Subject: Facade cleaning robot for our high-rise contracts

Hello,

We clean glass towers for building managers. Rope crews are hard to find, and a windy week costs us the contract margin. We want a robot that climbs a rope down the facade and washes the glass, run by two people. Nothing but its ropes may hang past the windows.

One pass should clean a lane at least 0.6 m wide, at 0.2 m/s or faster. It carries 8 litres of water, which must last for a 100 m drop, and it works two hours before a break. At the end of a lane it should move itself sideways to the next one. Horizontal frame caps stand out up to 15 mm and are up to 60 mm wide; some buildings have upright caps too. We work in wind up to 8 m/s, in rain and in full sun.

Our roofs have fixed anchor points, and we use 8 mm polyester rope rated at 15 kN. The insurer wants a second, independent line, and the robot must stay where it is when power fails. Keep the supply at 48 V, so our own people may service it.

It travels in goods lifts, so no more than 1.2 m long and 0.95 m wide. Sun-blind rails stand 300 mm off the glass and it has to pass behind them. Two people handle it, so no more than 60 kg with the tank empty.

We expect 200 a year. The builder is a small machinery assembler with a handful of fitters. It can't pay for a steel mould for any part longer than about 350 mm. We aim for a build cost of €15,000 each and €80,000 for all tooling.

Please send us a concept and tell us plainly where it falls short.

Regards,
Head of Operations

**Design reasoning**

**What hangs on the rope, and what pushes it off the glass**

1. Load cases. At the limit the robot weighs 60 + 8 = 68 kg, or 667 N. Suction cups that drag on the glass add about 68 N, so the rope pull is 735 N, not counting the blades' drag or the rope's hanging tail. Wind at 8 m/s on 0.9 m² pulls outward with 0.6 × 8² × 0.9 × 1.2 = 41 N. The washing heads and side feet push off with about 158 N.

**Climbing 100 m without 100 m of rope on board**

2. The hoist rides on the robot, because the roofs offer only anchors. A drum loses: 100 m of 8 mm rope fills about 6.4 litres (8 × 8 mm × 100 m), and its pull radius changes. The rope passes through instead.

3. One half-turn in a V groove of 20° half-angle gains e^(0.1 × 2.92 × π) = 2.5 at a wet friction of 0.1. The tail would then need 294 N. Four half-turns on an 80 mm sheave gain 39, so 19 N is enough. A sprung roller presses the last turn with 120 N, which gives 35 N. An idler with three grooves leads the rope back each time.

4. The sheave needs 735 N × 40 mm = 29 N m. A 400 W, 3,000 rpm servo gives 1.27 N m; through 25:1 and 36:72 gears that is 54 N m after losses, at 60 rpm and 0.25 m/s. Its 1.5 N m brake holds 75 N m at the sheave without power.

5. Six strands pull on the idler with up to 4.4 kN, and up to 8.1 kN at the hoist's rated pull of 1,350 N. It runs in two 6004 bearings on a 20 mm stainless pin, which bends at about 70 and 130 MPa. Sheave and gears are hardened 42CrMo4. The cheeks are 15 mm 7075, milled, so that the bearing seats and gear centres are exact.

6. The safety line has its own lock, which needs no power, 79 mm beside the working rope. A bent stainless tube of 14 × 1 mm leads it across the belly. It leaves 79 mm to the other side, so one bulkhead drawing serves both ends. A tear pack at its eye limits a fall to 2.5 kN, against 6 kN for the lock and 15 kN for the rope.

**Staying on the glass over frame caps**

7. Fans alone lose: two give an estimated 30 N against the 199 N needed. Eight 50 mm cups give 85 N each, 680 N in all. The fans stay, only to bring the robot within the cups' reach.

8. The cups sit in pairs on four carriers, each with a self-locking servo. There are 72 mm between the upper and lower cups, so a 60 mm cap fits between them. One end's carriers draw in by 22 mm while the other end holds with 340 N.

9. Four 100 mm wheels take the cups' pull through two 10 mm rails under the deck. A pair that climbs a 15 mm cap under 340 N asks 340 N × tan 45.6° = 347 N more of the rope. That makes 1,082 N and 43 N m, within the hoist's 54 N m; the grooves then need 28 N at the tail, within the roller's 35 N. At a friction of 0.095 both are 33 N, so the wet rope's friction must be measured, and the pinch spring strengthened if it is lower. Each wheel steers through 90° for the lane change. Turning a blocked wheel takes 0.7 × 170 N × 44 mm = 5.2 N m; the actuator gives 5 N m, and 11 at its peak. Sideways, 30 m below the anchor, cup drag and the leaning rope (667 N × 0.7 m / 30 m) ask for 84 N. The wheel motors give 4 × 3 N m / 50 mm = 240 N.

10. Four sprung outriggers reach 5 mm beyond the wheels, so their ball feet touch the glass before the wheels do.

**Washing the whole drop**

11. There is a head at each end. With only one, the other end of the facade would keep 0.94 m more of unwashed glass, which is the heads' spacing. Each has a 699 mm brush, two rubber blades and nine nozzles of 0.1 l/min.

12. A screw lift presses each head on through two springs with 61 N; the lift gives 100 N. Gauge rollers set the blades' bite at 3.5 mm. Clearing a 15 mm cap takes 22.5 mm of lift, 1.1 s at 20 mm/s. The frame sensor sees 270 mm ahead, also 1.1 s at full speed, so the controller slows the hoist at once.

**Covers and frame within the tooling limit**

13. The shell is about 700 mm long, far over the mould limit. Shell, cover, hoods and belly pan are therefore formed from ABS sheet on one-sided tools and routed. That asks for leaning walls and round edges.

14. The deck is a laser-cut 6 mm plate of 6061 with drilled holes. It needs no tool, and nearly everything screws to it.

**Making, at 200 a year**

- Laser cut and drilled: deck, bulkheads, yokes, rails, outrigger roots, entry rollers' bracket.
- Milled: hoist cheeks, head end plates, mount arms.
- Turned: sheave, idler, shafts, axles, rims; acetal rollers and feet. Gears are also hobbed.
- Extruded and sawn: head beams, cup bars, blades.
- Sintered PA12: hatches, bows, rope guides, filter pot, arm tips. They have undercuts and small numbers.
- Moulded: outrigger links, fan guards, corner brackets, shell blocks, hub caps, lens and control box. The longest is the 332 mm box.
- Rotomoulded HDPE: the tank, about 9 litres for a fill of 8.
- Bought: motors, actuators, pumps, cups, battery, locks, bearings, ropes and controls.

**Power, leads and water**

- A 48 V, 22 Ah pack feeds a contactor, whose coil runs through a stop button. Fuses on the power board feed the drives. A converter makes 24 V for pumps, valves and sensors.
- Leads are plugged onto the boards with the box open and laid in rim notches with slit grommets. The lid carries none.
- Three 21 mm conduits arch to each head and follow its lift. They carry water, return water and leads.
- The pump draws from the tank through a filter. A second pump returns water through holes just above the lower blade.

**Assembly and service**

1. Screw battery tray, rails and posts to the deck, then the finished hoist and the safety line's tube.
2. Add filter pot, entry rollers, and the bulkheads with lifts and locks.
3. Fit fans, outriggers and cup carriers.
4. Fit pumps, controls and battery, then the wheel units.
5. Fit shell, tank, belly pan and cover.
6. Hang the heads on their arms and feed in both ropes.

The battery comes out through the main hatch. A blade is drawn out sideways after one screw and its washer are removed.

**Check against the brief**

The stronger fans, the back-up battery and the hand winch asked for below aren't in the model that follows yet, and hold up its release.

- Lane 0.6 m: met, 0.70 m of brush.
- Speed 0.2 m/s: met on open glass, 0.25 m/s; missed over frame caps, where it slows to 20 mm/s. A 60 mm cap takes the two wheel pairs 2 × 131 / 20 = 13 s. In between, the cups must change hold within 12 mm of travel, which adds at least 2 × 22 / 15 = 3 s: can your schedule bear 16 s?
- 8 litres for 100 m: met on open glass with one head spraying, 8 / 0.9 × 60 × 0.25 = 133 m. With both it is 67 m plus whatever is returned. Over caps it is slower, and a steady spray would use 0.9 × 16 / 60 = 0.24 litres more at each, so that nine caps would take more than the spare 2 litres. The controller therefore pulses the spray's valves in step with the hoist's speed. That keeps it at 0.9 / 60 / 0.25 = 0.06 litres a metre, or 6 for the drop; whether short pulses wet the glass evenly is to be tested.
- Two hours: to be tested. 1,056 Wh at an estimated 450 W gives 2.3 h.
- 1.2 × 0.95 m: met, 1.08 × 0.84 m.
- 300 mm off the glass: met, 265 mm with the rope's tail on the cover, 274 mm with wheels on a cap.
- 60 kg empty: to be tested; the estimate is 52 kg.
- Horizontal caps: to be tested. A drawn-in cup relaxes by 6 mm, which leaves 1 mm over a 15 mm cap. The tyres' squeeze has to be worked out against that; if it takes the 1 mm, the cup servos need a longer stroke. At least 42 mm beside each cap stays unwashed, because the hood reaches that far past the brush. Do your contracts allow that?
- Sideways moves: to be tested within a pane and over flush joints. At 3 m below the anchor they already take 224 N of the wheels' 240 N, and a grip of 224 / 603 N = 0.37 on wet glass; a second lane from the same anchors takes as much at 6 m. Missed nearer to the anchor and over upright caps, where the robot must first come down to the ground, and both ropes then be shifted on the roof. Can your crew do that?
- Wind 8 m/s: to be tested on the glass. With one end's cups drawn in, the lighter wheel pair keeps only 11 N. Each millimetre between the mass centre and the rope's line shifts 667 / 500 = 1.3 N, so that centre must be worked out, with the tank full and empty. Missed for the approach: 30 N of fan thrust equals an outward wind of about 7 m/s. The fans must give more than 41 N; their size and current have to be worked out.
- Rain and sun: to be tested for water past the seams and the box's slit grommets. The heat of battery and drives under the closed cover has to be worked out.
- Second line: met, with an anchor and a lock of its own. A ballast comes with the robot, and the line's tail must be tied to it on the ground, so that a climb leaves no slack above the lock.
- Staying in place without power: met for height, by the brake's 75 N m against 29 N m, provided that the measured friction is above 0.087, where the rope would slip in the grooves. Missed against the glass, since the cups lose their vacuum once the pump stops, and the robot may then swing. Vacuum pump, valves and the controller board that switches them must get a back-up battery that the stop button leaves on; its size, for the length of a recovery, has to be worked out.
- The bulkheads' screws are M6, to hold the lock's full 6 kN. It pulls 14 mm under the deck and pries on half the bulkhead's 10 mm, which makes 6 × 14 / 5 = 16.8 kN. The two screws beside the lock take 8.4 kN each, and 3 kN across. That is 490 MPa, which stretches them, so they must be renewed after such a fall; M5 would reach 700 MPa and break. The working rope's lock sits unevenly, so its nearer screw takes 50 / 82 of the load and reaches 600 MPa. That rope has no tear pack, so the pull when its lock grips must be worked out. The safety line's tear pack must still never be left out. It is sewn in with the line's eye, and no line without one may be used, since a fall could then exceed even the lock's 6 kN.
- 48 V: met, one 48 V pack feeds everything, and the 24 V is made from it.
- Only ropes past the windows: met, since water and battery ride on the robot.
- No steel mould over 350 mm: met with the 332 mm box; the 600 mm tank takes an aluminium mould.
- €15,000 and €80,000: not costed. Formed covers, flat laser-cut plates and sintered small parts serve both, but the sums must be drawn up before release.
- 200 a year: not shown. The fitters' hours for each robot have to be worked out.
- Run by two people: to be tested, with the rope shifts on the roof included.
- Own weak spot: the hoist can't be lowered by hand, so a dead robot must be recovered from the roof. A hand winch that takes either rope must come with it, since 735 N, and 1,082 N over a cap, is too much for two people's arms. The back-up battery must also drive the lifts and cup servos, though not with the stop button pressed, or heads and cups catch on the next cap; hauling it over one is to be tested.

design.py (build123d, millimetres) builds the pieces and their assembly, and ends with product, the parts list, where each made piece names the folder of its shop programs. Its other words: bodies: what moves as one, the first standing still; joins: how the copies of a body hold; joints: a tree, each at 0 in the pose drawn; stops: copies that meet at the end of a range; loops: pins that close a linkage; couples: gears, screws, belts and cables; springs: their two ends; cables: drawn only; order: each copy with the way it comes from, and how far; show: about six seconds of the product at work; stands: false if it is held, hung or bolted down; mounted: what a wall, door or bench holds; yearly: how many are made in a year; spec: the ratings, loads, sizes and flows of such a product; drives: what moves each axis; tools: tool points with their payload. Part 1 of 5:

FILE: design.py
"""Rope-climbing facade cleaning robot.

Pieces are drawn in the frame of the glass: X across it, Y up the rope, Z out from it. WALL stands that frame upright.
"""
import math
from collections import namedtuple
from contextlib import contextmanager
from functools import cache, partial
from itertools import accumulate

from build123d import *


# ---------------------------------------------------------------- main sizes
DECK_LOW, DECK_TOP = 126, 132
HEAD_Y, HEAD_LENGTH, HEAD_WIDTH = 472, 800, 136
FAN_X, FAN_RING, FAN_BORE, FAN_TOP = 257.5, 105, 80, 228
PIVOT_X, PIVOT_Y, WHEEL_D = 175, 250, 100
MOUNT_X, MOUNT_WIDTH = 147, 23
ROPE_D, ROPE_Z = 8, 112

# ---------------------------------------------------------------- shell, cover and hatches
SKIN = 2.5  # wall after forming
SEAM, PAINT_COAT = 1.2, 0.06
RIM_GAP = 0.2  # the skin stands on its blocks and bows, clear of the deck
TOOL_FOOT = 8  # a forming tool goes on below the rim
SHELL_X = 329
PLAN = [(0, 398, 0), (158.5, 390, 58), (169, 163, 68), (SHELL_X, 155, 42), (SHELL_X, -155, 42), (168, -158, 64), (155, -381, 50), (0, -382, 0)]  # x, y, radius
CROWN, CROWN_Y, CROWN_RADIUS = 255, 30, 1530
SHOULDER_X, SHOULDER_DROP = 290, 42
EDGE_IN, EDGE_DOWN, WALL_DRAFT = 36, 44, 4
RECESS_X, RECESS_Y, RECESS_Z = 192, 88, 212
COLLAR_D, COLLAR_Z = 114, 221
COVER_EDGE = [(200, 420, 0), (200, 330, 0), (154, 322, 14), (163, 110, 900), (158, -130, 900), (149, -294, 72)]
HATCH_X, HATCH_Y0, HATCH_Y1 = 152, -130, -13
TOP_HATCH_X, TOP_HATCH_Y0, TOP_HATCH_Y1 = 143, 277, 384
TAB_X, TAB_WIDTH, TAB_LENGTH = 77, 26, 20
WINDOW_Y, WINDOW_WIDTH, WINDOW_LENGTH = 355, 46, 46
SLOT_Y, SLOT_LENGTH, SLOT_WIDTH = 105, 124, 26
CAP_Y, CAP_D, POT_D = -320, 78, 60
LAMP_Z = 146

# ---------------------------------------------------------------- hoods
HOOD_WALL, HOOD_RIM, HOOD_FLOOR, HOOD_MIDDLE, HOOD_HUMP = 2, 12, 66, 73, 112
POCKET_X, POCKET_Y, POCKET_RADIUS, NOTCH_Z = 76, 48, 20, 55  # the sunk field round each mount, and the floor of the notch under its arm
HOOD_SCREWS = [(s * MOUNT_X + dx, dy) for s in (1, -1) for dx in (-22, 22) for dy in (-20, 20)]
HOSE_D, HOSE_Y, HOSE_X, HOSE_HOLE = 21, 5, (-290, -249, 273), 25.5
GLAND_X, GLAND_Y = (-243, -204, 230), 382
FOOT_LENGTH = 40  # the mount arm's foot, through the hood
HOOD_DRAFT = 2.6
FINDER_X, FINDER_Z, FINDER_SCREW_X = 226, 50, 11  # the frame sensor looks out through the hood's far wall, so nothing of the robot is in its beam
SHOE_WIDTH, SHOE_Y, SHOE_T, SHOE_SCREWS = 41, (-67, -43.5), 5, [(-16, -47.5), (16, -47.5)]  # the plate under each arm's root; its screws stand over the beam

# ---------------------------------------------------------------- belly pan
PAN_WALL, PAN_TOP, PAN_FLOOR = 2, 118, 22
PAN_X, PAN_Y, SPINE_X, SPINE_Y = 322, 153, 88, 318
POSTS = [(s * 212, t * 100) for s in (1, -1) for t in (1, -1)]
CUP_D, CARRIER_Y, CUP_Y = 50, 87, 26  # four carriers with two cups each; a frame up to 60 wide fits between the upper and the lower ones
STOP_Y, STOP_Z = -90, 84

# ---------------------------------------------------------------- hinges and what is bonded under the skin
BOND = 0.1
HINGE_IN, HINGE_DOWN, LUG_TILT, MAIN_SWING, TOP_SWING = 11.5, 3.5, 10, 95, 80
LEG_X, LEG_Y = 92, (248, 16, -136.8)
NOSE_SCREWS, TOE = [(-84, 386), (29, 387)], (132, -166)  # all the cover's screws lie outside the belly pan
MAIN_MAGNET, TOP_MAGNET, WINDOW_RIB_Z = (0, -131.5, 234), (60, 366, 196), 195
BLOCK_IN = 11.5  # a shell block's screw from the outside of the rim
CAP_Z, CAP_TILT, LID_HINGE, LID_SWING = 217, 13, (-43, 6), 90
LATCH_Y, LATCH_Z, LATCH_TOP = 45, 6, 10  # the lid's thumb screw, and the tab that it clamps
POT_SCREWS = [(-35, CAP_Y), (35, CAP_Y)]
BAR_SCREWS = [(-61, -393), (61, -393)]

# ---------------------------------------------------------------- frame
EAR = [(270, 402, 4), (270, 365, 8), (179, 311, 10)]
RAIL_X, RAIL_END, RAIL_HIGH, RAIL_T = 156, 226, 30, 10  # the rails reach to the steering bosses
TRAY_SCREW_Y, RAIL_SCREW_Y = (-98, -45), (-217, -190, -145, 5, 80, 140, 190, 217)
BATTERY_Y, BATTERY = -71.5, (280, 106, 118)
TRAY_T, TRAY_Z, TRAY_X, BATTERY_SCREW_X = 3, 97, 142, 120
BRACKET_SCREWS, BRACKET_Z = [(171.6, 393.4), (261.4, 393.4), (215, 345.6)], 80
WAY_X, WAY_Y = 128, 338  # where hoses and cables pass the deck
WHEEL_LEAD_X, WHEEL_LEAD_Y, STOP_LEAD_X, VACUUM_LEAD_X = 122, 282, 297, 216  # leads through the deck
TANK_X, TANK_Y, TANK_TAIL, TANK_WALL, TANK_PLAY = 203, 136, (76, 300), 3, 4.5  # the play takes up the moulding's scatter and its growth in the sun
STRAP_TOP, STRAP_WIDTH, PAD_SHEET, PAD_T = 27, 28, 3, 2  # foam pads press the tank against the rails
TANK_THROAT, TANK_INLET, TANK_VENT, TANK_EXHAUST = (0, -272), (-30, -245), (-56, 280), (56, 280)  # the throat lies lowest and the vent highest when the robot hangs
THROAT_HOLE = 32

# ---------------------------------------------------------------- hoist
SHEAVE_Y, IDLER_Y, HOIST_Z = 205, 290, 158
SHEAVE_D, IDLER_D, GROOVE_PITCH, GROOVE_ANGLE = 80, 64, 11, 20
MODULE, PINION_TEETH, WHEEL_TEETH, BACKLASH, MOTOR_ANGLE = 1.5, 36, 72, 0.12, 8
LEFT_CHEEK, RIGHT_CHEEK, CHEEK_T = -42, 26, 15  # inner faces
CHEEK_SCREWS = (170, 234, 342)
EXIT_Y, EXIT_Z, EXIT_D, EXIT_HALF = 345, 220, 14, 15  # the exit roller stands in the hatch's window, and holds the tail 3.5 off its edge
FORK_T, FORK_X, FORK_Z, FORK_SCREWS_Z = 10, 21, (187, 207), (192, 202)
TAIL_X, TAIL_BEND, TROUGH_TOP = -9, 270, 210  # where the tail lies on the roller, and where its trough turns toward it
PINCH_PIVOT, PINCH_Z, PINCH_SWING, PINCH_HOOK, LEVER_T = 240, 209.5, 6, (178, 145), 6  # the lever swings that far each way, so it follows a flattened rope
PINCH_D, PINCH_RISE, LEVER_STOP = 24, 4, (16, -5)  # the roller's axis and the stop pin, from the lever's pivot
GEAR_COVER_SCREWS, SENSOR_PCD, SENSOR_GAP, SENSOR_POCKET = [(272, 146), (264, 194)], 55, 1.5, 4
SHROUD_X, SHROUD_WALL, SHROUD_GAP, CHANNEL, SNOUT_Y = 8, 3.5, 0.8, (9.4, 10), 337  # the rope guides: their free face, their channels' section and their mouth
SHROUD_SCREWS = [(252, 22), (330, 14)]  # y, and z from the wheels' axes
GEAR_COVER_X, GEAR_COVER_WALL = (46.3, 73.5, 88.5), 2  # its rim, its face, and the boss over the wheel's hub
WHEEL_FACE, WHEEL_HUB, PINION_FACE, PINION_HUB = (47, 62), (38, 77), (46, 63), (33, 63)

# ---------------------------------------------------------------- entry rollers
ENTRY_Y, ENTRY_X, ENTRY_D, ENTRY_ROOT = 431, (-22, 21), (53, 32), (36, 29)
ENTRY_SCREWS, ENTRY_T, ENTRY_NECK = [(-48, 391), (8, 391)], 5, 11
SWITCH_SCREWS, SWITCH_LEAD = (-9, 14), (-28, 117)  # the top switch on the deck's edge, and its lead through the bulkhead

# ---------------------------------------------------------------- safety line
# It hangs from a roof anchor of its own, runs through a second rope lock, and in a tube across the belly, between battery and tank.
LINE_X, LINE_HOLE = -79, 16  # where it enters; it leaves as far to the other side
LOCK_HALF, LOCK_LENGTH = 21, 32
LINE_TUBE_D, LINE_TUBE_WALL, LINE_TUBE_RADIUS = 14, 1, 56
LINE_BEND_Y, LINE_DIP_Y, LINE_RISE_Y, LINE_DIP_Z = 295, (-12, -131), -215, 87  # where the tube turns across, lies under the battery's tray, and is up again
HOLDER_Y, HOLDER_LENGTH, HOLDER_SOCKET, HOLDER_PLAY = (338, -370), 16, 10, 1  # the holders' mouths, and the tube's end play in each
HOLDER_SCREWS, HOLDER_PEGS, PEG_D = [(-13, -8), (-24, -8)], [(0, -8)], 6
FURROW_D, FURROW_GAP = 44, 3.5  # the tank's furrow under the tube
ABSORBER = (32, 22, 90)  # the folded tear webbing at the line's eye

# ---------------------------------------------------------------- wheel units
TYRE_X, TYRE_WIDTH, RIM_D = 28, 32, 84  # the wheel runs 3 clear of the steering actuator
STEER_LOW, STEER_RANGE, KNUCKLE_T, KNUCKLE_X = 84, 90, 6, 14
WHEEL_MOTOR_PCD, NOSE_END, AXLE_HEX = 35, 46, 10
AXLE_SHOULDER, RIM_WEB = 29, (47, 57)

# ---------------------------------------------------------------- outriggers
ARM_ROOT, ARM_ANGLE, LINK, LINK_SLOPE, LINK_WIDTH = (289, 170), 24.5, 145, 8, 20
LINK_Z, LINK_GAP, TONGUE, STOP_PIN, ARM_RANGE = 64, 40, 12, 16, (-2, 12)
LINK_TOP, LINK_KEEL = 5.5, 14.5  # a link's side walls are deepest at the stop pin: 23 MPa when the robot is carried by its four arms
FOOT_X, FOOT_Y, FOOT_D = 381, 322, 78
ROOT_SCREWS, ROOT_BACK, ROOT_LEG_Z = (-8, -34), -42, 106  # along the arm from its pivots
GUSSET = [(253, 150, 0), (298, 150, 0), (298, 167, 3), (286, 177, 3), (258, 165, 2), (253, 162.5, 0)]  # the deck's lobe over an arm's root
EYE_OUT, EYE_IN = 12, 12  # the spring's eyes from the pivots, along the arm and toward the other link

# ---------------------------------------------------------------- lifts
LIFT, PRESS, FLOAT = 30, 4, 14  # the lift's way up, its way on against the springs once the head is on the glass, and all that the springs give
REACH = 22 + PRESS  # its way down: a pair of wheels on a frame of 15 raises the head beyond them by 21.7
BULKHEAD_Y, BULKHEAD_T, BULKHEAD_LOW, BULKHEAD_SCREWS = 371, 10, 26, (-108, -50, 32, 108)  # M6, two of them evenly beside the safety line's lock, for its 6 kN
GUIDE_X, GUIDE_Z, GUIDE_LENGTH, GUIDE_HOLES, CARRIAGE_Z, YOKE_T = 115, 77.5, 95, (-37.5, -12.5, 12.5, 37.5), 77, 5
SCREW_X, SCREW_Y, SCREW_LEAD, NUT_Z = 68, 343, 2, 66
STEPPER_Z, STEPPER_LENGTH = 113, 72  # the motor stands up through the deck, beside the hoist or the filter pot
NUT_PLATE_X, NUT_PLATE_T, SPRING_X, SPRING_BOLT = 31, 4, 20, 40
ARM_SCREWS_Z, MOUNT_TOP, MOUNT_SCREWS, MOUNT_CHAMFER = (74, 85), 128, (-9, 9), 2

# ---------------------------------------------------------------- inside the heads
BEAM_X, BEAM_Y, BEAM_LOW, BEAM_TOP = 355, 52, 14, 64
BRUSH_D, BRUSH_Z, BLADE_Y, BLADE_BITE = 52, 24, 47, 3.5  # brush, blades and end seals are drawn free: they reach past the wheels, and the glass bends them
SEAL_SHEET, SEAL_T, SEAL_SLEEVE, PLATE_T = 2.5, 2, 7, 10  # sleeves limit the end seal's squeeze
BELT_PITCH, BELT_TEETH, PULLEY_TEETH = 3, 63, 24
PLATE_SCREWS = [(-39.5, 19.5), (39.5, 19.5), (-9, 59), (9, 59)]
GALLERY, NOZZLES = (33, 54), range(-300, 301, 75)  # each fan wets 103, so they overlap by a quarter
RETURN_PORT, SUPPLY_PORT = (-226, -42), (-310, 33)
GAUGE_D, GAUGE_Y, BRUSH_SCREWS, BRUSH_CORE = 24, 24, (-300, 0, 300), 28  # the gauge rollers set the blades' bite

# ---------------------------------------------------------------- cup carriers
CUP_BAR, CUP_BAR_Y, CUP_BAR_Z, CUP_BORE_Z, CUP_PORT_Y = (24, 26), (-62, 46), 24, 32, -47  # a carrier's +Y points away from the robot's middle
CUP_REACH, CUP_LIFT = 8, 22  # out, while a pair of wheels stands on a frame; in, over a frame of 15
CUP_ROD_Y, CUP_ROD_TOP, BUSH_LOW, BUSH_FLANGE, BUSH_SCREW_X = 31, 109, 73, 121, 12.5
RAM_SCREW_X, SERVO_SCREW_X = 7, (-42, 22)
SERVO_X, SERVO_HALF, SERVO_TOP, SERVO_LEADS_Z = (-34, 14), 13, 185, (174, 152)  # it stands up through the deck, and hangs on two ears; its own lead, and the socket for the next

# ---------------------------------------------------------------- electrics and pumps
BOX_X, BOX_Y, BOX_WIDTH, BOX_TOP, BOARD_Z, LID_T = 152, 56, 64, 216, 142, 3
BOX_WALL, BOX_DRAFT, LID_SCREW_IN = 2.7, 0.5, 6
GASKET_SHEET, GASKET_GAP = 2, 1.4  # foam gaskets, free and squeezed
BOARD, CONTROLLER_X, POWER_X = (134, 50), -72.5, 72.5
# the plugs on each board, in two rows from left to right
CONTROLLER_ROWS = [("supply", "travel sensor", "top switch", "upper bus", "hoist bus", "vacuum pump"), ("radio", "lower bus", "return pump", "status", "supply pump", "valves")]
POWER_ROWS = [("left fan", "lower power", "right fan", "battery plus"), ("converter", "upper power", "hoist", "battery minus")]
PLUG_Y, PLUG_PITCH = 17, (19, 30)
# Each lead is plugged onto its board with the box open, and laid in a notch of the rim with its slit grommet; the lid carries none.
# The heavy ones come in by the far wall, with 25 over the board for the plug and 39 for the bend.
NOTCH_WIDTH, LEAD_Z = 12, 208
# name: diameter, place along the wall
UPPER_NOTCHES = {"supply": (5, -126), "travel sensor": (3, -107), "top switch": (3, -88), "upper bus": (4, -69), "hoist bus": (4, -52), "vacuum pump": (4, -35), "valves": (4, -18),
                 "converter": (5, 32), "upper power": (6, 62), "hoist": (8, 92)}
LOWER_NOTCHES = {"radio": (4, -126), "lower bus": (4, -109), "return pump": (4, -76), "status": (3, -59), "supply pump": (4, -42), "left fan": (8, 22), "lower power": (6, 52), "right fan": (8, 80)}
END_NOTCHES = {"battery plus": (7, 10), "battery minus": (7, -10)}
# Each unit stands on the deck on two feet. On its top are outlets (its own potted leads, terminals and tube ports), and sockets for the plugs of other units' leads.
Unit = namedtuple("Unit", "size at turn outlets sockets", defaults=[{}])
JUNCTION_LEADS, FAN_LEADS = {"bus": (28, 10), "power": (28, -10)}, {"power": (20, 0), "motor": (-20, 0), "bus": (0, 0)}
UNITS = {"Supply pump": Unit((96, 52, 46), (90, -212), 90, {"lead": (34, 0), "upper": (-20, -12), "lower": (-36, 10)}),
         "Return pump": Unit((96, 52, 46), (-90, -212), 90, {"lead": (34, 0)}),
         "Vacuum pump": Unit((76, 42, 42), (250, 123), 0, {"intake": (-28, -12), "lead": (-10, -12), "exhaust": (-28, 3)}),
         "Valve block": Unit((72, 34, 36), (150, 110), 0, {"lower left": (-27, -8), "upper left": (-9, -8), "lower right": (9, -8), "upper right": (27, -8), "lead": (-27, 8), "pump": (9, 8)}),
         "Hoist drive": Unit((76, 60, 36), (121, 186), 90, {"power": (-26, 16), "bus": (-26, -4)}, {"motor": (-2, -20), "encoder": (16, 16)}),
         "Converter": Unit((84, 42, 32), (-250, 123), 0, {"in": (26, 8), "out": (26, -8)}),
         "Contactor": Unit((50, 42, 40), (247, -123), 0, {"in": (-14, -4), "out": (-14, 11), "0 V": (-2, -13), "stop": (16, -4), "lamp": (4, 10)}),
         "Radio": Unit((70, 40, 22), (-250, -123), 0, {"lead": (24, 0)}, {"lamp": (-24, 10)}),
         "Right fan controller": Unit((60, 26, 16), (183, 0), 90, FAN_LEADS),
         "Left fan controller": Unit((60, 26, 16), (-183, 0), 90, FAN_LEADS),
         "Upper bus junction": Unit((70, 40, 22), (-116, 200), 0, JUNCTION_LEADS, {"left wheel": (-14, 10), "right wheel": (0, 10), "lift": (14, 10), "brush": (0, -10), "frame sensor": (-14, -10)}),
         "Lower bus junction": Unit((70, 40, 22), (0, -192), 90, JUNCTION_LEADS, {"lift": (-28, 10), "left wheel": (-14, 10), "left servos": (14, 10), "frame sensor": (-28, -10), "brush": (-14, -10),
                                                                                  "right wheel": (0, -10), "right servos": (14, -10)})}
SOCKET_HIGH, BUS_PLUG, MOTOR_PLUG = 5, 30, (20, 32)  # a mated M8 plug's length; the height and reach of the hoist motor's angled M12 plug
STEER_LEADS_Z = (112, 100)  # a steering actuator's own lead, and its socket for the wheel motor
ANCHOR_Y, TRAVEL = 1000, 400  # the rope's eye above the robot's middle, and the climb on this length of rope

# ---------------------------------------------------------------- worked out
GEAR_CENTRES = MODULE * (PINION_TEETH + WHEEL_TEETH) / 2
MOTOR_Y = SHEAVE_Y - GEAR_CENTRES * math.cos(math.radians(MOTOR_ANGLE))
MOTOR_Z = HOIST_Z + GEAR_CENTRES * math.sin(math.radians(MOTOR_ANGLE))
YOKE_Y = BULKHEAD_Y + BULKHEAD_T + 13  # over a size 12 rail and carriage
PLATE_X = BEAM_X + SEAL_T
BLADE_X = PLATE_X + PLATE_T - 0.3
BRUSH_MOTOR_Z = BRUSH_Z + (BELT_TEETH - PULLEY_TEETH) * BELT_PITCH / 2
TANK_Z0, TANK_Z1 = STRAP_TOP + PAD_T, DECK_LOW - RAIL_HIGH
DECK_T = DECK_TOP - DECK_LOW
HANG = HEAD_Y + HEAD_WIDTH / 2  # the robot's middle above the ground, at the foot of the facade

# ================================================================ helpers
CUT, KEEP = Mode.SUBTRACT, Mode.INTERSECT
UP, DOWN, EAST, WEST, NORTH, SOUTH = (0, 0, 1), (0, 0, -1), (1, 0, 0), (-1, 0, 0), (0, 1, 0), (0, -1, 0)
SIDES = (1, -1)
CORNERS = [(1, 1), (-1, 1), (1, -1), (-1, -1)]
PITCH = {2.5: 0.45, 3: 0.5, 4: 0.7, 5: 0.8, 6: 1, 8: 1.25, 9.73: 0.907, 20: 1.5, 25: 1.5}
CLEAR = {2.5: 2.9, 3: 3.4, 4: 4.5, 5: 5.5, 6: 6.6, 8: 9}
Bore = namedtuple("Bore", "at along d depth tap sink ream", defaults=(0, 0, False))  # tap: the thread's pitch


def sin(degrees):
    return math.sin(math.radians(degrees))


def cos(degrees):
    return math.cos(math.radians(degrees))


def tan(degrees):
    return math.tan(math.radians(degrees))


def ring(d, count, start=0, x=0, y=0):
    """Places on a bolt circle."""
    return [(x + d / 2 * cos(start + k * 360 / count), y + d / 2 * sin(start + k * 360 / count)) for k in range(count)]


def grid(dx, dy, x=0, y=0):
    return [(x + s * dx / 2, y + t * dy / 2) for s, t in CORNERS]


def tapped(at, along, size, depth, pitch=None):
    return Bore(at, along, size, depth, tap=pitch or PITCH[size])


def core(size, pitch=None):
    """The tap drill."""
    return round(size - (pitch or PITCH[size]), 1)


def block(x0, x1, y0, y1, z0, z1, mode=Mode.ADD):
    with Locations(((x0 + x1) / 2, (y0 + y1) / 2, (z0 + z1) / 2)):
        Box(abs(x1 - x0), abs(y1 - y0), abs(z1 - z0), mode=mode)


def cylinder(d, at, along, length):
    return Solid.make_cylinder(d / 2, length, Plane(at, z_dir=along))


def rod(d, at, along, length, mode=Mode.ADD):
    extrude(Plane(at, z_dir=along) * disc(d), length, dir=along, mode=mode)


def drill(bores):
    """Cuts the holes; a tapped one is at its major diameter, with the core hole three pitches deeper."""
    cores = [cylinder(core(b.d, b.tap), b.at, b.along, b.depth + 3 * b.tap) for b in bores if b.tap]
    sinks = [Solid.make_cone(b.sink / 2, b.d / 2, (b.sink - b.d) / 2, Plane(b.at, z_dir=b.along)) for b in bores if b.sink]
    for tools in ([cylinder(b.d, b.at, b.along, b.depth) for b in bores], cores, sinks):
        if tools:
            add(tools, mode=CUT)


def corner(a, b, c, radius):
    """Centre, radius and the two tangent points of the arc that rounds b."""
    u, v = (a - b).normalized(), (c - b).normalized()
    half = u.get_angle(v) / 2
    return b + (u + v).normalized() * radius / sin(half), radius, b + u * radius / tan(half), b + v * radius / tan(half)


def outline(points):
    """A face inside the corners (x, y) or (x, y, radius)."""
    spots, edges, ends = [Vector(p[0], p[1]) for p in points], [], []
    for k, p in enumerate(points):
        if len(p) > 2 and p[2]:
            centre, radius, start, end = corner(spots[k - 1], spots[k], spots[(k + 1) % len(spots)], p[2])
            edges.append(Edge.make_three_point_arc(start, centre + (spots[k] - centre).normalized() * radius, end))
            ends.append((start, end))
        else:
            ends.append((spots[k], spots[k]))
    edges += [Edge.make_line(a[1], b[0]) for a, b in zip(ends, ends[1:] + ends[:1]) if (a[1] - b[0]).length > 1e-6]
    face = Face(Wire(edges))
    return face if face.normal_at().Z > 0 else -face


def both(half):
    """The corners of a right half, and their mirror images."""
    return list(half) + [(-p[0], *p[1:]) for p in reversed(half) if p[0]]


def oblong(x0, x1, y0, y1, radius=0):
    return outline([(x0, y0, radius), (x1, y0, radius), (x1, y1, radius), (x0, y1, radius)])


def disc(d, x=0, y=0):
    return Face(Wire.make_circle(d / 2, Plane((x, y, 0))))


def grown(face, by):
    new = Face(face.outer_wire().offset_2d(by)) if by else face
    return new if new.normal_at().Z > 0 else -new


def prism(face, z0, z1, mode=Mode.ADD, plane=Plane.XY):
    extrude(plane.offset(z0) * face, z1 - z0, dir=plane.z_dir, mode=mode)


def drafted(face, z0, z1, degrees=1, mode=Mode.ADD):
    """A prism that narrows from z0 to z1, so that it leaves a mould."""
    start = Plane.XY.offset(z0) * face
    extrude(start if z1 > z0 else -start, abs(z1 - z0), taper=degrees, mode=mode)


def turned(profile, mode=Mode.ADD, at=Location()):
    """Revolves the corners (diameter, z) about Z."""
    revolve(at * (Plane.XZ * outline([(p[0] / 2, *p[1:]) for p in profile])), Axis.Z.located(at), mode=mode)


def mound(x0, x1, y0, y1, z0, z1, slopes, radius, edge, wall=0):
    """A block whose sides lean in (degrees: at x0, at x1, along both y), with round corners and top edges; with wall, the room inside it."""
    faces = []
    for z in (z0 - TOOL_FOOT * bool(wall), z1 - wall):
        left, right, side = ((z - z0) * tan(a) + wall / cos(a) for a in slopes)
        faces.append(Plane.XY.offset(z) * oblong(x0 + left, x1 - right, y0 + side, y1 - side, radius - wall))
    body = Solid.make_loft([f.outer_wire() for f in faces], ruled=True)
    return body.fillet(edge - wall, body.faces().sort_by(Axis.Z)[-1].edges())


# ================================================================ shell, cover and hatches
def crown(x, y):
    """Height of the domed top."""
    across = (x / SHOULDER_X) ** 2
    return CROWN - (y - CROWN_Y) ** 2 / (2 * CROWN_RADIUS) - SHOULDER_DROP * across / (0.55 + 0.45 * across)


def plan_points():
    """Points round the rim."""
    corners = both(PLAN)
    spots, arcs = [Vector(x, y) for x, y, _ in corners], []
    for k, (_, _, radius) in enumerate(corners):
        if radius:
            arcs.append(corner(spots[k - 1], spots[k], spots[(k + 1) % len(spots)], radius))
        else:
            arcs.append(spots[k])
    points = []
    for arc, following in zip(arcs, arcs[1:] + arcs[:1]):
        if isinstance(arc, Vector):
            end = arc
        else:
            centre, radius, start, end = arc
            turn = (start - centre).get_signed_angle(end - centre, Vector(0, 0, 1))
            points += [centre + (start - centre).rotate(Axis.Z, turn * k / 4) for k in range(4)]
        goal = following if isinstance(following, Vector) else following[2]
        steps = max(round((goal - end).length / 28), 1)
        points += [end + (goal - end) * (k / steps) for k in range(steps)]
    return points


@cache
def skin_net():
    """Rings of points on the outside, from below the rim up the wall, over the rounded edge and in to the crown."""
    rim = plan_points()
    inward = [(b - a).normalized().cross(Vector(0, 0, 1)) for a, b in zip(rim[-1:] + rim[:-1], rim[1:] + rim[:1])]
    rings = [[] for _ in range(17)]
    for p, n in zip(rim, inward):
        edge = p + n * EDGE_IN
        wall = crown(edge.X, edge.Y) - EDGE_DOWN - DECK_TOP
        column = [p + n * h * tan(WALL_DRAFT) + Vector(0, 0, DECK_TOP + h) for h in (-10, (wall - 20) / 3, (2 * wall - 10) / 3, wall)]
        for angle in (18, 36, 54, 72, 90):
            lean = (wall + EDGE_DOWN * sin(angle)) * tan(WALL_DRAFT)
            q = p + n * (lean + (EDGE_IN - lean) * (1 - cos(angle)))
            column.append(Vector(q.X, q.Y, crown(q.X, q.Y) * sin(angle) + (DECK_TOP + wall) * (1 - sin(angle)) + (crown(edge.X, edge.Y) - crown(q.X, q.Y)) * sin(angle) * cos(angle)))
        for share in (0.92, 0.82, 0.7, 0.56, 0.42, 0.28, 0.15, 0.03):
            x, y = edge.X * share, CROWN_Y + (edge.Y - CROWN_Y) * share
            column.append(Vector(x, y, crown(x, y) if share > 0.1 else CROWN - 0.03))
        for row, q in zip(rings, column):
            row.append(q)
    return rings


@cache
def dome(wall=0):
    """The smooth body; with wall, the room that far inside it."""
    net, wires = skin_net(), []
    count, last = len(net[0]), len(net) - 1
    steps = [(b - a).length ** 0.7 for a, b in zip(net[6], net[6][1:] + net[6][:1])]
    seams = [round(k * count / 10) for k in range(11)]
    for i, row in enumerate(net):
        points = []
        for k, p in enumerate(row):
            out = (net[min(i + 1, last)][k] - net[max(i - 1, 0)][k]).cross(row[(k + 1) % count] - row[k - 1]).normalized()
            out = Vector(0, 0, 1) if i == last else Vector(out.X, out.Y, 0) if i == 0 else out
            points.append(p - out * wall)
        rate = [(points[(k + 1) % count] - points[k - 1]) / (steps[k] + steps[k - 1]) for k in range(count)]
        patches = [(a, b, [0, *accumulate(steps[a:b])]) for a, b in zip(seams, seams[1:])]
        wires.append(Wire([Edge.make_spline((points + points)[a:b + 1], [rate[a], rate[b % count]], parameters=run, scale=False) for a, b, run in patches]))
    return Solid.make_loft(wires).cut(Solid.make_box(900, 900, 40, Plane((-450, -450, DECK_TOP + RIM_GAP - 40 - TOOL_FOOT * bool(wall)))))


def dish(plan, z, slope, wall, below=0):
    """A hollow whose sides rise from plan at height z, leaning out by slope, and go on so far below it."""
    return Solid.make_loft([(Plane.XY.offset(z + h) * grown(plan, h * tan(slope) + wall / cos(slope))).outer_wire() for h in (-below, 34)], ruled=True)


def sunk(plan, y0, z0, y1, z1, slope, wall):
    """A recess in the cover, whose floor is curved across like the crown and runs from (y0, z0) to (y1, z1)."""
    radius, way = 600, Vector(0, y1 - y0, z1 - z0).normalized()
    floor = cylinder(2 * (radius - wall), Vector(0, y0, z0) - Vector(0, -way.Z, way.Y) * radius - way * 200, way, 500)
    hollow = dish(plan, min(z0, z1) - 4, slope, wall, 8 + wall).cut(floor)
    return hollow.fillet(5 + wall, hollow.faces().filter_by(GeomType.CYLINDER).edges())


@cache
def shell_form(wall=0):
    """The shell as formed, with a recess and a collar for each fan."""
    with BuildPart() as form:
        add(dome(wall))
        wall *= 1.08  # the sheet stays thicker in the recesses
        recess = dish(oblong(RECESS_X, 380, -RECESS_Y, RECESS_Y, 22), RECESS_Z - wall, 44, wall * (1 - sin(44)))
        add([recess, recess.rotate(Axis.Z, 180)], mode=CUT)
        for s in SIDES:
            foot = COLLAR_D - 2 * wall / cos(15)
            turned([(0, 180), (foot + 2 * (COLLAR_Z - 195) * tan(15), 180), (foot + 2 * (COLLAR_Z - 195) * tan(15), 195), (foot + 2 * wall * tan(15), COLLAR_Z - wall, 4 - wall), (0, COLLAR_Z - wall)], at=Pos(s * FAN_X, 0))
    return form.part


@cache
def cover_form(wall=0):
    """The cover as formed, with the scoop over the slot and the name field, sunk in two steps."""
    with BuildPart() as form:
        add(dome(wall))
        add(sunk(oblong(-104, 104, 116, 250, 50), 120, 240, 205, 246.5, 43, wall), mode=CUT)
        add(sunk(outline(both([(0, -172, 500), (132, -154, 12), (132, -237, 54)])), -235, 230.6, -155, 242.4, 52, wall), mode=CUT)
        add(sunk(outline(both([(0, -177, 500), (118, -160, 12), (120, -223, 34), (0, -227, 500)])), -212, 234, -155, 237.6, 52, wall), mode=CUT)
    return form.part


def cover_plan(gap=0):
    return grown(outline(both(COVER_EDGE)), gap)


def hatch_plan(half, hinge, free, gap=0):
    """A hatch with its two tabs on the hinge side."""
    tab = hinge + math.copysign(TAB_LENGTH, hinge - free)
    inner, outer = TAB_X - TAB_WIDTH / 2, TAB_X + TAB_WIDTH / 2
    return grown(outline(both([(inner, hinge, 4.5), (inner, tab, 4.5), (outer, tab, 4.5), (outer, hinge, 4.5), (half, hinge, 9), (half, free, 9 if free < 0 else 52)])), gap)


def slot_plan(gap=0):
    return oblong(-SLOT_LENGTH / 2 - gap, SLOT_LENGTH / 2 + gap, SLOT_Y - SLOT_WIDTH / 2 - gap, SLOT_Y + SLOT_WIDTH / 2 + gap, 11 + gap)


def shell_openings():
    return [cover_plan(SEAM / 2).fuse(disc(POT_D + 2, 0, CAP_Y)).clean().face(), *[disc(FAN_RING + 1.5, s * FAN_X, 0) for s in SIDES]]


def shell_bores():
    return [Bore((s * (SHELL_X + 3), 0, LAMP_Z), (-s, 0, 0), 6, 12) for s in SIDES]  # side lamps' leads


def make_shell():
    with BuildPart() as shell:
        add(shell_form())
        add(shell_form(SKIN), mode=CUT)
        for opening in shell_openings():
            prism(opening, 120, 300, CUT)
        drill(shell_bores())
    return shell.part


def cover_edge():
    return cover_plan(-SEAM / 2).cut(disc(POT_D + 2, 0, CAP_Y)).face()


def cover_openings():
    latch = oblong(-12, 12, HATCH_Y0 - 8, HATCH_Y0 + 8, 4)
    return [slot_plan(), hatch_plan(HATCH_X, HATCH_Y1, HATCH_Y0).fuse(latch).clean().face(), hatch_plan(TOP_HATCH_X, TOP_HATCH_Y0, TOP_HATCH_Y1)]


def make_cover():
    with BuildPart() as cover:
        add(cover_form())
        add(cover_form(SKIN), mode=CUT)
        prism(cover_edge(), 120, 300, KEEP)
        for opening in cover_openings():
            prism(opening, 120, 300, CUT)
    return cover.part


# ================================================================ hoods and belly pan
def hump(wall):
    """The hump at a hood's end, whose wide part blends into a narrow neck; with wall, the room inside it."""
    foot, wires = HOOD_FLOOR - 6, []
    for z in (foot - TOOL_FOOT * bool(wall), HOOD_HUMP - wall):
        start, flank, cheek, end = ((z - foot) * tan(a) + wall / cos(a) for a in (8, 24, 7, 3))
        wide, narrow, skew = HEAD_WIDTH / 2 - 5 - flank, 38 - cheek, 5
        step = 357 - (z - foot) * tan(20) - wall / cos(24) * math.tan(math.atan2(wide - narrow, 2 * skew) / 2)
        half = [(203 + start, wide, 9 - wall), (step - skew, wide, 12 - wall), (step + skew, narrow, 14 + wall), (HEAD_LENGTH / 2 - 4.5 - end, narrow, 11 - wall)]
        wires.append((Plane.XY.offset(z) * outline(half + [(x, -y, radius) for x, y, radius in half[::-1]])).outer_wire())
    body = Solid.make_loft(wires, ruled=True)
    return body.fillet(5.5 - wall, body.faces().sort_by(Axis.Z)[-1].edges())


@cache
def hood_form(wall=0):
    """A hood as formed; its side toward the body is -Y."""
    x, y = HEAD_LENGTH / 2, HEAD_WIDTH / 2
    with BuildPart() as form:
        add(mound(-x, x, -y, y, HOOD_RIM, HOOD_FLOOR, (HOOD_DRAFT,) * 3, 16, 4, wall))
        middle = mound(-106, 106, -y + 5, y - 5, HOOD_FLOOR - 5, HOOD_MIDDLE, (50, 50, 12), 10, 3, wall)
        scoop = dish(outline(both([(38, -45, 6), (80, -85, 6)])), HOOD_FLOOR - 1 - wall, 48, wall * (1 - sin(48)))
        pocket = dish(oblong(POCKET_X, 200, -POCKET_Y, POCKET_Y, POCKET_RADIUS), HOOD_FLOOR - 1 - wall, 46, wall * (1 - sin(46)))
        add(middle.cut(scoop, pocket, pocket.rotate(Axis.Z, 180)))
        for turn in (0, 180):
            add(hump(wall).rotate(Axis.Z, turn))
            barrel = cylinder(28 - 2 * wall, (60, 0, HOOD_FLOOR - 1), EAST, 158).split(Plane((POCKET_X + 1 + wall / sin(45), 0, HOOD_FLOOR), z_dir=(1, 0, -1)))
            add(barrel.fillet(3 - wall, barrel.edges().filter_by(GeomType.ELLIPSE)).rotate(Axis.Z, turn))
            d, half = 33 - 2 * wall, 30 - wall
            turned([(0, -half), (d, -half, 4.5 - wall), (d, half, 4.5 - wall), (0, half)], at=Pos(MOUNT_X * cos(turn), 0, HOOD_FLOOR - 1) * Rot(0, 90, 0))
    return form.part


def hood_openings(end):
    """Slots, the notches under the mount arms, the mounts' windows, the hoses' holes and, in the upper hood, the window for the entry rollers."""
    half, edge, faces = 40 if end > 0 else 51, HEAD_WIDTH / 2 + 7, [disc(HOSE_HOLE, end * x, HOSE_Y) for x in HOSE_X]
    for x in (MOUNT_X, -MOUNT_X):
        faces.append(oblong(x - half, x + half, 24, 41, 8))
        notch = [(half, -edge, 0), (half, -26, 8)] if end > 0 else [(21, -edge, 0), (21, -43, 1), (half, -43, 8), (half, -26, 8)]
        faces.append(Pos(x, 0) * outline(both(notch)))
        faces.append(oblong(x - MOUNT_WIDTH / 2 - 0.5, x + MOUNT_WIDTH / 2 + 0.5, -FOOT_LENGTH / 2 - 2, FOOT_LENGTH / 2 + 2, 3.5))
    return faces + [oblong(-56, 56, -59, -14, 9)] * (end > 0)


def finder_place(end):
    """On the outside of the hood's far wall, with Z outward."""
    return Plane((end * FINDER_X, HEAD_WIDTH / 2 - (FINDER_Z - HOOD_RIM) * tan(HOOD_DRAFT), FINDER_Z), (end, 0, 0), (0, cos(HOOD_DRAFT), sin(HOOD_DRAFT)))


def hood_bores(end):
    wall = finder_place(end)
    finder = [Bore(wall.from_local_coords((x, 0, 1)), -wall.z_dir, d, 4) for x, d in ((0, 10), (FINDER_SCREW_X, CLEAR[3]), (-FINDER_SCREW_X, CLEAR[3]))]
    return [Bore((x, y, HOOD_FLOOR + 1), DOWN, CLEAR[3], 4) for x, y in HOOD_SCREWS] + finder


def hood(end):
    with BuildPart() as part:
        add(hood_form())
        add(hood_form(HOOD_WALL), mode=CUT)
        for opening in hood_openings(end):
            prism(opening, NOTCH_Z, 130, CUT)
        drill(hood_bores(end))
    return part.part


def make_upper_hood():
    return hood(1)


def make_lower_hood():
    return hood(-1)


@cache
def pan_form(wall=0):
    """The belly pan as formed, rim on z = 0 and floor up."""
    depth = PAN_TOP - PAN_FLOOR
    with BuildPart() as form:
        levels = []
        for z in (-TOOL_FOOT * bool(wall), depth - wall):
            x, y, u, v = (size - wall - z * tan(3) for size in (PAN_X, PAN_Y, SPINE_X, SPINE_Y))
            corners = [(u, v, 30 - wall), (u, y, 36 + wall), (x, y, 40 - wall), (x, -y, 40 - wall), (u, -y, 36 + wall), (u, -v, 30 - wall)]
            levels.append(Plane.XY.offset(z) * outline(both(corners)))
        loft(levels, ruled=True)
        fillet(form.faces().sort_by(Axis.Z)[-1].edges(), 8 - wall)
    return form.part


def pan_openings():
    half = CUP_D / 2 + 2
    end = CARRIER_Y + CUP_Y + half
    return [oblong(s * FAN_X - half - 4, s * FAN_X + half + 4, -end, end, half) for s in SIDES]


def pan_bores():
    depth = PAN_TOP - PAN_FLOOR
    posts = [Bore((x, y, depth + 1), DOWN, CLEAR[5], 5) for x, y in POSTS]
    rope = Bore((0, -SPINE_Y - 2, PAN_TOP - ROPE_Z), NORTH, 26, 12)
    stop = Bore((PAN_X + 2, -STOP_Y, PAN_TOP - STOP_Z), (-cos(3), 0, -sin(3)), 22.5, 14)
    rails = [Bore((s * RAIL_X, t * (PAN_Y + 2), PAN_TOP - 112), (0, -t, 0), 40, 16) for s, t in CORNERS]
    arms = [Bore((s * ARM_ROOT[0], t * ARM_ROOT[1], PAN_TOP - 115), (-s * sin(ARM_ANGLE), -t * cos(ARM_ANGLE), 0), 26, 34) for s, t in CORNERS]
    line = [Bore((t * (1 - SPINE_X), -t * (SPINE_Y - 16), PAN_TOP - ROPE_Z), (t * cos(25), t * sin(25), 0), 40, 16) for t in SIDES]  # notches for the safety line's tube
    return posts + [rope, stop] + rails + arms + line


def make_belly_pan():
    with BuildPart() as pan:
        add(pan_form())
        add(pan_form(PAN_WALL), mode=CUT)
        for opening in pan_openings():
            prism(opening, PAN_TOP - PAN_FLOOR - 5, PAN_TOP, CUT)
        drill(pan_bores())
    return pan.part


# ================================================================ hatches and what carries the skin
def hinge_axis(hinge, free):
    """y and z of a hatch's pins, and the way from them to its free edge."""
    way = math.copysign(1, free - hinge)
    y = hinge - way * HINGE_IN
    return y, round(crown(TAB_X + TAB_WIDTH / 2, y) - HINGE_DOWN, 1), way

def hatch(half, hinge, free, magnet=None, window=None):
    y, z, way = hinge_axis(hinge, free)
    inner, outer = TAB_X - TAB_WIDTH / 2 + SEAM, TAB_X + TAB_WIDTH / 2 - SEAM
    with BuildPart() as part:
        prism(hatch_plan(half, hinge, free, -SEAM), 150, 270)
        block(-half, half, y, y - way * 20, 150, 270, CUT)
        block(-inner, inner, y, hinge + way * (SEAM + 0.7), 150, 270, CUT)  # room to swing
        add(dome(), mode=KEEP)
        with BuildPart(mode=Mode.PRIVATE) as room:
            add(dome(SKIN))
            if magnet:
                rod(14, magnet, UP, 40, CUT)
            rib = outline([(y, z - 4.4), (y + way * 16, z - 4.4), (y + way * 60, crown(outer, y + way * 60) - 1), (y + way * 60, 270), (y, 270)])
            for s in SIDES:
                prism(rib, s * TAB_X - 10, s * TAB_X + 10, CUT, Plane.YZ)
            if window:
                block(-WINDOW_WIDTH, WINDOW_WIDTH, free - 8, free - 3, WINDOW_RIB_Z, 270, CUT)  # a rib beyond the window
        add(room.part, mode=CUT)
        for s in SIDES:
            rod(9, (s * inner, y, z), (s, 0, 0), outer - inner)
            lug = Solid.make_box(outer - inner, 10, 4.2, Plane((s * TAB_X - (outer - inner) / 2, y - 10 * (way > 0), z - 3)))
            add(lug.rotate(Axis((0, y, z), EAST), way * LUG_TILT))
            rod(3.3, (s * (inner - 1), y, z), (s, 0, 0), 21, CUT)
            bevel = outline([(s * inner, z + 4.6), (s * (inner + 4.4), z + 9), (s * inner, z + 9)])  # so that the open tab clears the cover
            prism(bevel, *sorted((-y + way, -hinge + way * 2)), CUT, Plane.XZ)
        if magnet:
            rod(8.1, magnet, UP, 3.1, CUT)
        if window:
            prism(window, 150, 270, CUT)
    return part.part


def make_main_hatch():
    return hatch(HATCH_X, HATCH_Y1, HATCH_Y0)


def make_hatch_catch():
    """It carries the main hatch's magnet in the cover's notch, clear of the battery's way, and leaves a nail's room under the hatch."""
    _, y, z = MAIN_MAGNET
    with BuildPart() as part:
        prism(oblong(-11, 11, y - 5.3, y + 22, 3), z, z + 6)
        prism(oblong(-11, 11, y + 7, y + 22, 3), z, 260)
        add(dome(SKIN + BOND), mode=KEEP)
        rod(8.1, MAIN_MAGNET, UP, 3.1, CUT)
    return part.part


def make_top_hatch():
    return hatch(TOP_HATCH_X, TOP_HATCH_Y0, TOP_HATCH_Y1, TOP_MAGNET, oblong(-WINDOW_WIDTH / 2, WINDOW_WIDTH / 2, WINDOW_Y - WINDOW_LENGTH / 2, WINDOW_Y + WINDOW_LENGTH / 2, 10))


def bow(y):
    """An arch under the cover, on two legs."""
    top = crown(0, y) - 11
    arch = [(LEG_X + 6, 260), (LEG_X + 6, DECK_TOP), (LEG_X - 6, DECK_TOP), (LEG_X - 6, top - 18, 12), (50, top - 2), (0, top)]
    prism(outline(both(arch)), -y - 6, -y + 6, plane=Plane.XZ)


def hinge_bow(hinge, free, at, swing, screwed):
    y, z, way = hinge_axis(hinge, free)
    cheek, lean = TAB_X - TAB_WIDTH / 2 + SEAM - 0.4, swing + LUG_TILT - 90
    stop = [(y + way * (3 + down * sin(lean)) / cos(lean), z - down) for down in (12, 0)]  # the face that the open hatch's lug lies on
    with BuildPart() as part:
        bow(at)
        for s in SIDES:
            block(s * 50, s * cheek, at, y + way * 8, z - 6, 270)
            block(s * 56, s * cheek, y - way * 3, y + way * 12, z - 7.4, z)
            block(s * 63.2, s * (LEG_X + 8), y + way * 3, y + way * 12, z - 13, z - 5)
            block(s * (TAB_X + TAB_WIDTH / 2 + 0.2), s * (LEG_X + 8), at, y + way * 12, z - 13, 270)
        add(dome(SKIN + BOND), mode=KEEP)
        for s in SIDES:
            room = outline([(y - way * HINGE_IN, 270), (y - way * HINGE_IN, z - 12), *stop, (stop[1][0], 270)])
            prism(room, *sorted((s * cheek, s * (TAB_X + TAB_WIDTH / 2))), CUT, Plane.YZ)
        drill([Bore((s * 49, y, z), (s, 0, 0), 3.06, 17) for s in SIDES])
        for s in SIDES:
            if screwed:
                rod(3.3, (s * LEG_X, at, DECK_TOP), UP, 14, CUT)
            else:
                turned([(0, 0), (8, 0), (8, -4), (6, -5.5), (0, -5.5)], at=Pos(s * LEG_X, at, DECK_TOP))  # a peg, where the tank would hide a screw
    return part.part


def make_top_bow():
    return hinge_bow(TOP_HATCH_Y0, TOP_HATCH_Y1, LEG_Y[0], TOP_SWING, screwed=True)


def make_middle_bow():
    return hinge_bow(HATCH_Y1, HATCH_Y0, LEG_Y[1], MAIN_SWING, screwed=False)


def make_latch_bow():
    _, y, z = MAIN_MAGNET
    with BuildPart() as part:
        bow(LEG_Y[2])
        for s in SIDES:
            (u, v), leg = TOE, LEG_Y[2]
            toe = [(LEG_X, leg + 6, 0), (u + 6, leg + 6, 8), (u + 6, v - 6, 5), (u - 6, v - 6, 5), (u - 6, leg - 6, 8), (LEG_X, leg - 6, 0)]
            prism(outline([(s * a, b, radius) for a, b, radius in toe]), DECK_TOP, DECK_TOP + 18)
            rod(3.3, (s * u, v, DECK_TOP), UP, 14, CUT)
        block(-18, 18, LEG_Y[2] - 6, LEG_Y[2] + 6, z - 7, 260)
        block(-12, 12, LEG_Y[2], y + 6, z - 7, z)
        add(dome(SKIN + BOND), mode=KEEP)
        block(-12, 12, HATCH_Y0 - 8, y + 7, z, 270, CUT)
        rod(8.1, MAIN_MAGNET, DOWN, 3.1, CUT)
    return part.part


def make_nose_block():
    x, y, z = TOP_MAGNET
    with BuildPart() as part:
        block(-91, 91, 381, 400, DECK_TOP, 150)
        block(x - 9, x + 9, 376, 400, DECK_TOP + 8, z - 8)
        block(x - 9, x + 9, y - 8, 380, z - 8, z)
        add(dome(SKIN + BOND), mode=KEEP)
        rod(8.1, TOP_MAGNET, DOWN, 3.1, CUT)
        drill([Bore((*p, DECK_TOP), UP, 3.3, 14) for p in NOSE_SCREWS])
    return part.part


def make_shell_block():
    """Its screw is on the axis; +Y is toward the wall."""
    face = BLOCK_IN - SKIN - 3 * BOND
    with BuildPart() as part:
        prism(outline([(face - 3.8, 0), (face, 0), (face - 22 * tan(WALL_DRAFT), 22), (face - 3.5, 22)]), -13, 13, plane=Plane.YZ)
        drafted(oblong(-12, 12, -6, 12), 0, 22, mode=KEEP)
        drafted(disc(8.6), 0, 16.5)
        drafted(oblong(-1.5, 1.5, 3, face - 3), 0, 16.5)
        drafted(disc(3.36), 0, 14, 0.6, CUT)
    return part.part


def block_places():
    places = []
    for k, share in ((1, 0.42), (3, 0.27), (3, 0.73), (5, 0.6)):
        for s in SIDES:
            a, b = (Vector(s * p[0], p[1]) for p in PLAN[k:k + 2])
            out = Vector(0, 0, s).cross(b - a).normalized()
            places.append(Plane(a + (b - a) * share - out * BLOCK_IN + Vector(0, 0, DECK_TOP), out.cross(Vector(UP)), UP).location)
    return places


LENS_Z = 229


def make_slot_lens():
    with BuildPart() as lens:
        drafted(slot_plan(-BOND), LENS_Z, 260, 0.6)
        add(Pos(0, 0, -0.6) * cover_form(), mode=KEEP)
        with BuildPart(mode=CUT):  # the status lamp's room
            drafted(slot_plan(-2.3), LENS_Z, 260, 0.6)
            add(Pos(0, 0, -0.6) * cover_form(SKIN), mode=KEEP)
    return lens.part


def make_lower_bar():
    with BuildPart() as bar:
        prism(outline(both([(99, -405, 2), (99, -383, 12)])), DECK_TOP, 170)
        chamfer(bar.faces().sort_by(Axis.Z)[-1].edges(), 1.5)
        for x, y in BAR_SCREWS:
            prism(oblong(x - 13, x + 13, 146, 190, 9), 375, 410, CUT, Plane.XZ)
        block(-42, 42, -402, -386, DECK_TOP, 166, CUT)
        drill([Bore((*p, 150), DOWN, CLEAR[5], 20) for p in BAR_SCREWS])
    return bar.part


# ================================================================ filter pot and filler
CAP = Pos(0, CAP_Y, CAP_Z) * Rot(CAP_TILT, 0, 0)
POT_FLOOR, POT_OUTLET, NECK_SCREW_X = 146, (24, CAP_Y + 30, 153), 23.5


def make_filter_pot():
    """The room round the cartridge is open to the tank by the throat; the cartridge's core leads under the floor to the outlet."""
    (x, y), centre, duct_z = TANK_THROAT, Vector(0, CAP_Y, DECK_TOP + 5.5), POT_FLOOR + 5
    out = Vector(*POT_OUTLET[:2], centre.Z) - centre
    with BuildPart() as pot:
        rod(POT_D - 2, (0, CAP_Y, DECK_TOP), UP, 100)
        for u, v in POT_SCREWS:
            block(0, u + math.copysign(5, u), v - 5, v + 5, DECK_TOP, DECK_TOP + 16)
        prism(oblong(x - 9, x + 9, CAP_Y, y + 9, 8.9), DECK_TOP, duct_z + 8.5)
        turned([(0, DECK_TOP), (16, DECK_TOP), (16, TANK_Z1 - 4), (14.5, TANK_Z1 - 7), (0, TANK_Z1 - 7)], at=Pos(x, y))
        prism(Pos(0, CAP_Y) * Rot(0, 0, out.get_angle(Vector(EAST))) * oblong(0, out.length + 9.8, -9.8, 9.8, 9.7), DECK_TOP, POT_OUTLET[2])
        rod(POT_D - 8, (0, CAP_Y, POT_FLOOR), UP, 100, CUT)
        turned([(0, 0), (11.5, 0), (11.5, 3), (8.8, 3), (8.8, 5.7), (11.5, 5.7), (11.5, 7.4), (10.5, 8), (0, 8)], at=Pos(0, CAP_Y, POT_FLOOR))  # the cartridge's spigot, grooved for its O-ring
        for s in SIDES:
            add(CAP * Solid.make_box(10, 12, 14, Plane((s * 22.7 - 5, -6, -14))))
        add(CAP * cylinder(100, (0, 0, -GASKET_GAP), UP, 40), mode=CUT)
        for s in SIDES:
            add(CAP * cylinder(5.4, (s * NECK_SCREW_X, 0, 0), DOWN, 3))  # the neck is screwed down on these
            add(CAP * cylinder(2.3, (s * NECK_SCREW_X, 0, 0), DOWN, 11), mode=CUT)
        drill([Bore((x, y, duct_z + 6), DOWN, 12, 80), Bore(centre - (0, 0, 3), UP, 5.8, 30), Bore((*POT_OUTLET[:2], centre.Z - 3), UP, 6, 30)])
        drill([Bore((x, y, duct_z), SOUTH, 11, y - CAP_Y - 18), Bore(centre, out.normalized(), 5.5, out.length)] + [Bore((*p, DECK_TOP), UP, 3.3, 14) for p in POT_SCREWS])
        rod(13.1, POT_OUTLET, DOWN, 9, CUT)  # for a G1/8 insert
    return pot.part


def gasket_face():
    return disc(POT_D).cut(disc(37), *[disc(5.6, s * NECK_SCREW_X) for s in SIDES]).face()


def make_neck_gasket():
    return flat(gasket_face(), GASKET_SHEET)


def make_filler_neck():
    y, z = LID_HINGE
    with BuildPart() as neck:
        turned([(36, 0), (CAP_D - 2, 0), (CAP_D - 2, 4), (37.6, 4), (36, 3.2)])
        prism(oblong(-15, 15, 28, LATCH_Y + 8, 6), 0, LATCH_Z)
        rod(CAP_D + 1, (0, 0, 4), UP, LATCH_Z, CUT)
        prism(outline(ring(7.2 / cos(30), 6, y=LATCH_Y)), 0, 3.3, CUT)  # the thumb screw's nut
        rod(CLEAR[4], (0, LATCH_Y, 0), UP, LATCH_Z, CUT)
        for s in SIDES:
            prism(outline([(-28, 0), (-28, 4), (y + 4, 4), (y + 4, z + 4, 3.5), (y - 7, z + 4, 1), (y - 7, 0)]), s * 18.2 - 3.8, s * 18.2 + 3.8, plane=Plane.YZ)
        block(-22, 22, y - 9, y - 4.4, 0, z + 3)
        block(-22, 22, y - 9, y - 4, z + 1.2, z + 4)  # the open lid lies on this bar
        drill([Bore((s * NECK_SCREW_X, 0, 4), DOWN, 3.2, 4) for s in SIDES] + [Bore((-23, y, z), EAST, 3.06, 46)])
    return neck.part


def make_filler_lid():
    y, z = LID_HINGE
    with BuildPart() as lid:
        turned([(0, -1.2), (34.2, -1.2), (35, -0.8), (35, 0), (32, 0), (32, 3.3), (35, 3.3), (35, 7.5), (58, 7.5), (58, 4), (CAP_D, 4), (CAP_D, 9), (CAP_D - 10, 13), (50, 13), (47, 11.5), (0, 11.5)])
        for s in SIDES:
            block(s * 14, s * 23, y - 6, y + 4.6, 0, 14, CUT)
        prism(outline([(-34, 4), (-34, z + 4), (y - 4, z + 4, 3.9), (y - 4, z - 2.9, 2.5), (y + 3, z - 2.9), (y + 4, 4)]), -14, 14, plane=Plane.YZ)
        prism(oblong(-10, 10, 32, LATCH_Y + 7, 5), LATCH_Z, LATCH_TOP)  # the tab that the thumb screw clamps
        drill([Bore((0, LATCH_Y, LATCH_Z), UP, CLEAR[4], 4)])
        rod(18, (0, LATCH_Y, LATCH_TOP), UP, 5, CUT)
        rod(3.3, (-20, y, z), EAST, 40, CUT)
    return lid.part


# ================================================================ fans
DUCT_WALL, GUARD_Z, FAN_MOTOR_Z, SCREEN_T = 6, FAN_TOP - 12, 172, 1
DUCT_Z, SCREEN_Z, FAN_SCREWS, FAN_SLEEVE = DECK_TOP + SCREEN_T, GUARD_Z - SCREEN_T, ring(16, 4), 4.5
DUCT_SCREWS = ring(FAN_BORE + DUCT_WALL, 3)
DUCT_BORES = [tapped((x, y, DUCT_Z), UP, 3, 8) for x, y in DUCT_SCREWS] + [Bore((0, -FAN_BORE / 2 - DUCT_WALL, 190), NORTH, 7, 10)]  # the last: for the motor's lead


def make_fan_duct():
    return shafting([(FAN_BORE, DUCT_Z), (FAN_BORE + 2 * DUCT_WALL, DUCT_Z), (FAN_BORE + 2 * DUCT_WALL, SCREEN_Z), (FAN_BORE, SCREEN_Z)], DUCT_BORES)


def screen_face():
    """Three rings of slots, 7 wide, that no finger passes. One screen is clamped under the duct's intake, and one lies on its outlet."""
    slots = []
    for inner in (15.6, 23.8, 32):
        band = disc(2 * (inner + 7)).cut(disc(2 * inner))
        slot = band.intersect(outline([(1.4, 0), (1.4 + 60 * cos(30), -30), (1.4 + 60 * cos(30), 30)])).faces()[0]
        slots += [slot.fillet_2d(1, slot.vertices()).rotate(Axis.Z, 60 * k) for k in range(6)]
    return disc(FAN_BORE + 2 * DUCT_WALL - 0.6).cut(*slots, *[disc(3.2, x, y) for x, y in FAN_SCREWS + DUCT_SCREWS]).face()


def make_fan_screen():
    return flat(screen_face(), SCREEN_T)


def make_fan_guard():
    z, top, seat = GUARD_Z, FAN_TOP, FAN_BORE + 2 * DUCT_WALL + 0.1
    with BuildPart() as guard:
        turned([(FAN_BORE, z), (FAN_RING, z), (FAN_RING - 0.4, top, 1.5), (FAN_RING - 7, top), (FAN_BORE + 0.4, z + 2)])
        turned([(seat, z), (seat + 0.3, z - 6), (seat + 3.7, z - 6), (seat + 4, z)])
        turned([(0, z), (31, z), (30.6, top - 3, 1.5), (24.3, top - 3), (24, z + 3), (0, z + 3)])
        spoke = Solid.extrude(Plane.YZ.offset(14) * outline(both([(2.1, z), (1.8, top - 5, 0.8)])), (33, 0, 0))
        add([spoke.rotate(Axis.Z, turn) for turn in (90, 210, 330)])
        turned([(85.4, z), (seat, z), (seat - 0.2, z + 5), (85.6, z + 1.5)], CUT)
        turned([(seat + 4, z), (FAN_RING - 4.6, z), (FAN_RING - 4.9, top - 2.6), (seat + 4.3, top - 4)], CUT)
        drill([Bore((x, y, z), UP, FAN_SLEEVE + 0.1, 3) for x, y in FAN_SCREWS])  # steel sleeves take the clamp of the motor's screws
    return guard.part


def make_fan_motor():
    with BuildPart() as motor:
        turned([(4.2, FAN_MOTOR_Z), (29, FAN_MOTOR_Z, 2), (29, SCREEN_Z), (0, SCREEN_Z), (0, FAN_MOTOR_Z + 10), (4.2, FAN_MOTOR_Z + 10)])
        drill([Bore((x, y, SCREEN_Z), DOWN, 3, 6) for x, y in FAN_SCREWS])
    return motor.part


def fan_rotor(hand):
    """It draws from the belly and blows outward, when it turns about +Z (hand 1) or -Z."""
    with BuildPart() as rotor:
        turned([(0, 142), (14, 144, 8), (30, 154, 8), (30, FAN_MOTOR_Z - 1), (4, FAN_MOTOR_Z - 1), (4, FAN_MOTOR_Z + 9.8), (0, FAN_MOTOR_Z + 9.8)])
        sections = [Plane.YZ.offset(r) * Pos(0, 163) * Rot(0, 0, -hand * pitch) * Wire.make_ellipse(chord / 2, 0.9) for r, chord, pitch in ((11, 14, 58), (25, 20, 40), (37, 22, 29))]
        blade = Solid.make_loft(sections)
        add([blade.rotate(Axis.Z, k * 360 / 7) for k in range(7)])
    return rotor.part


def make_right_fan_rotor():
    return fan_rotor(1)
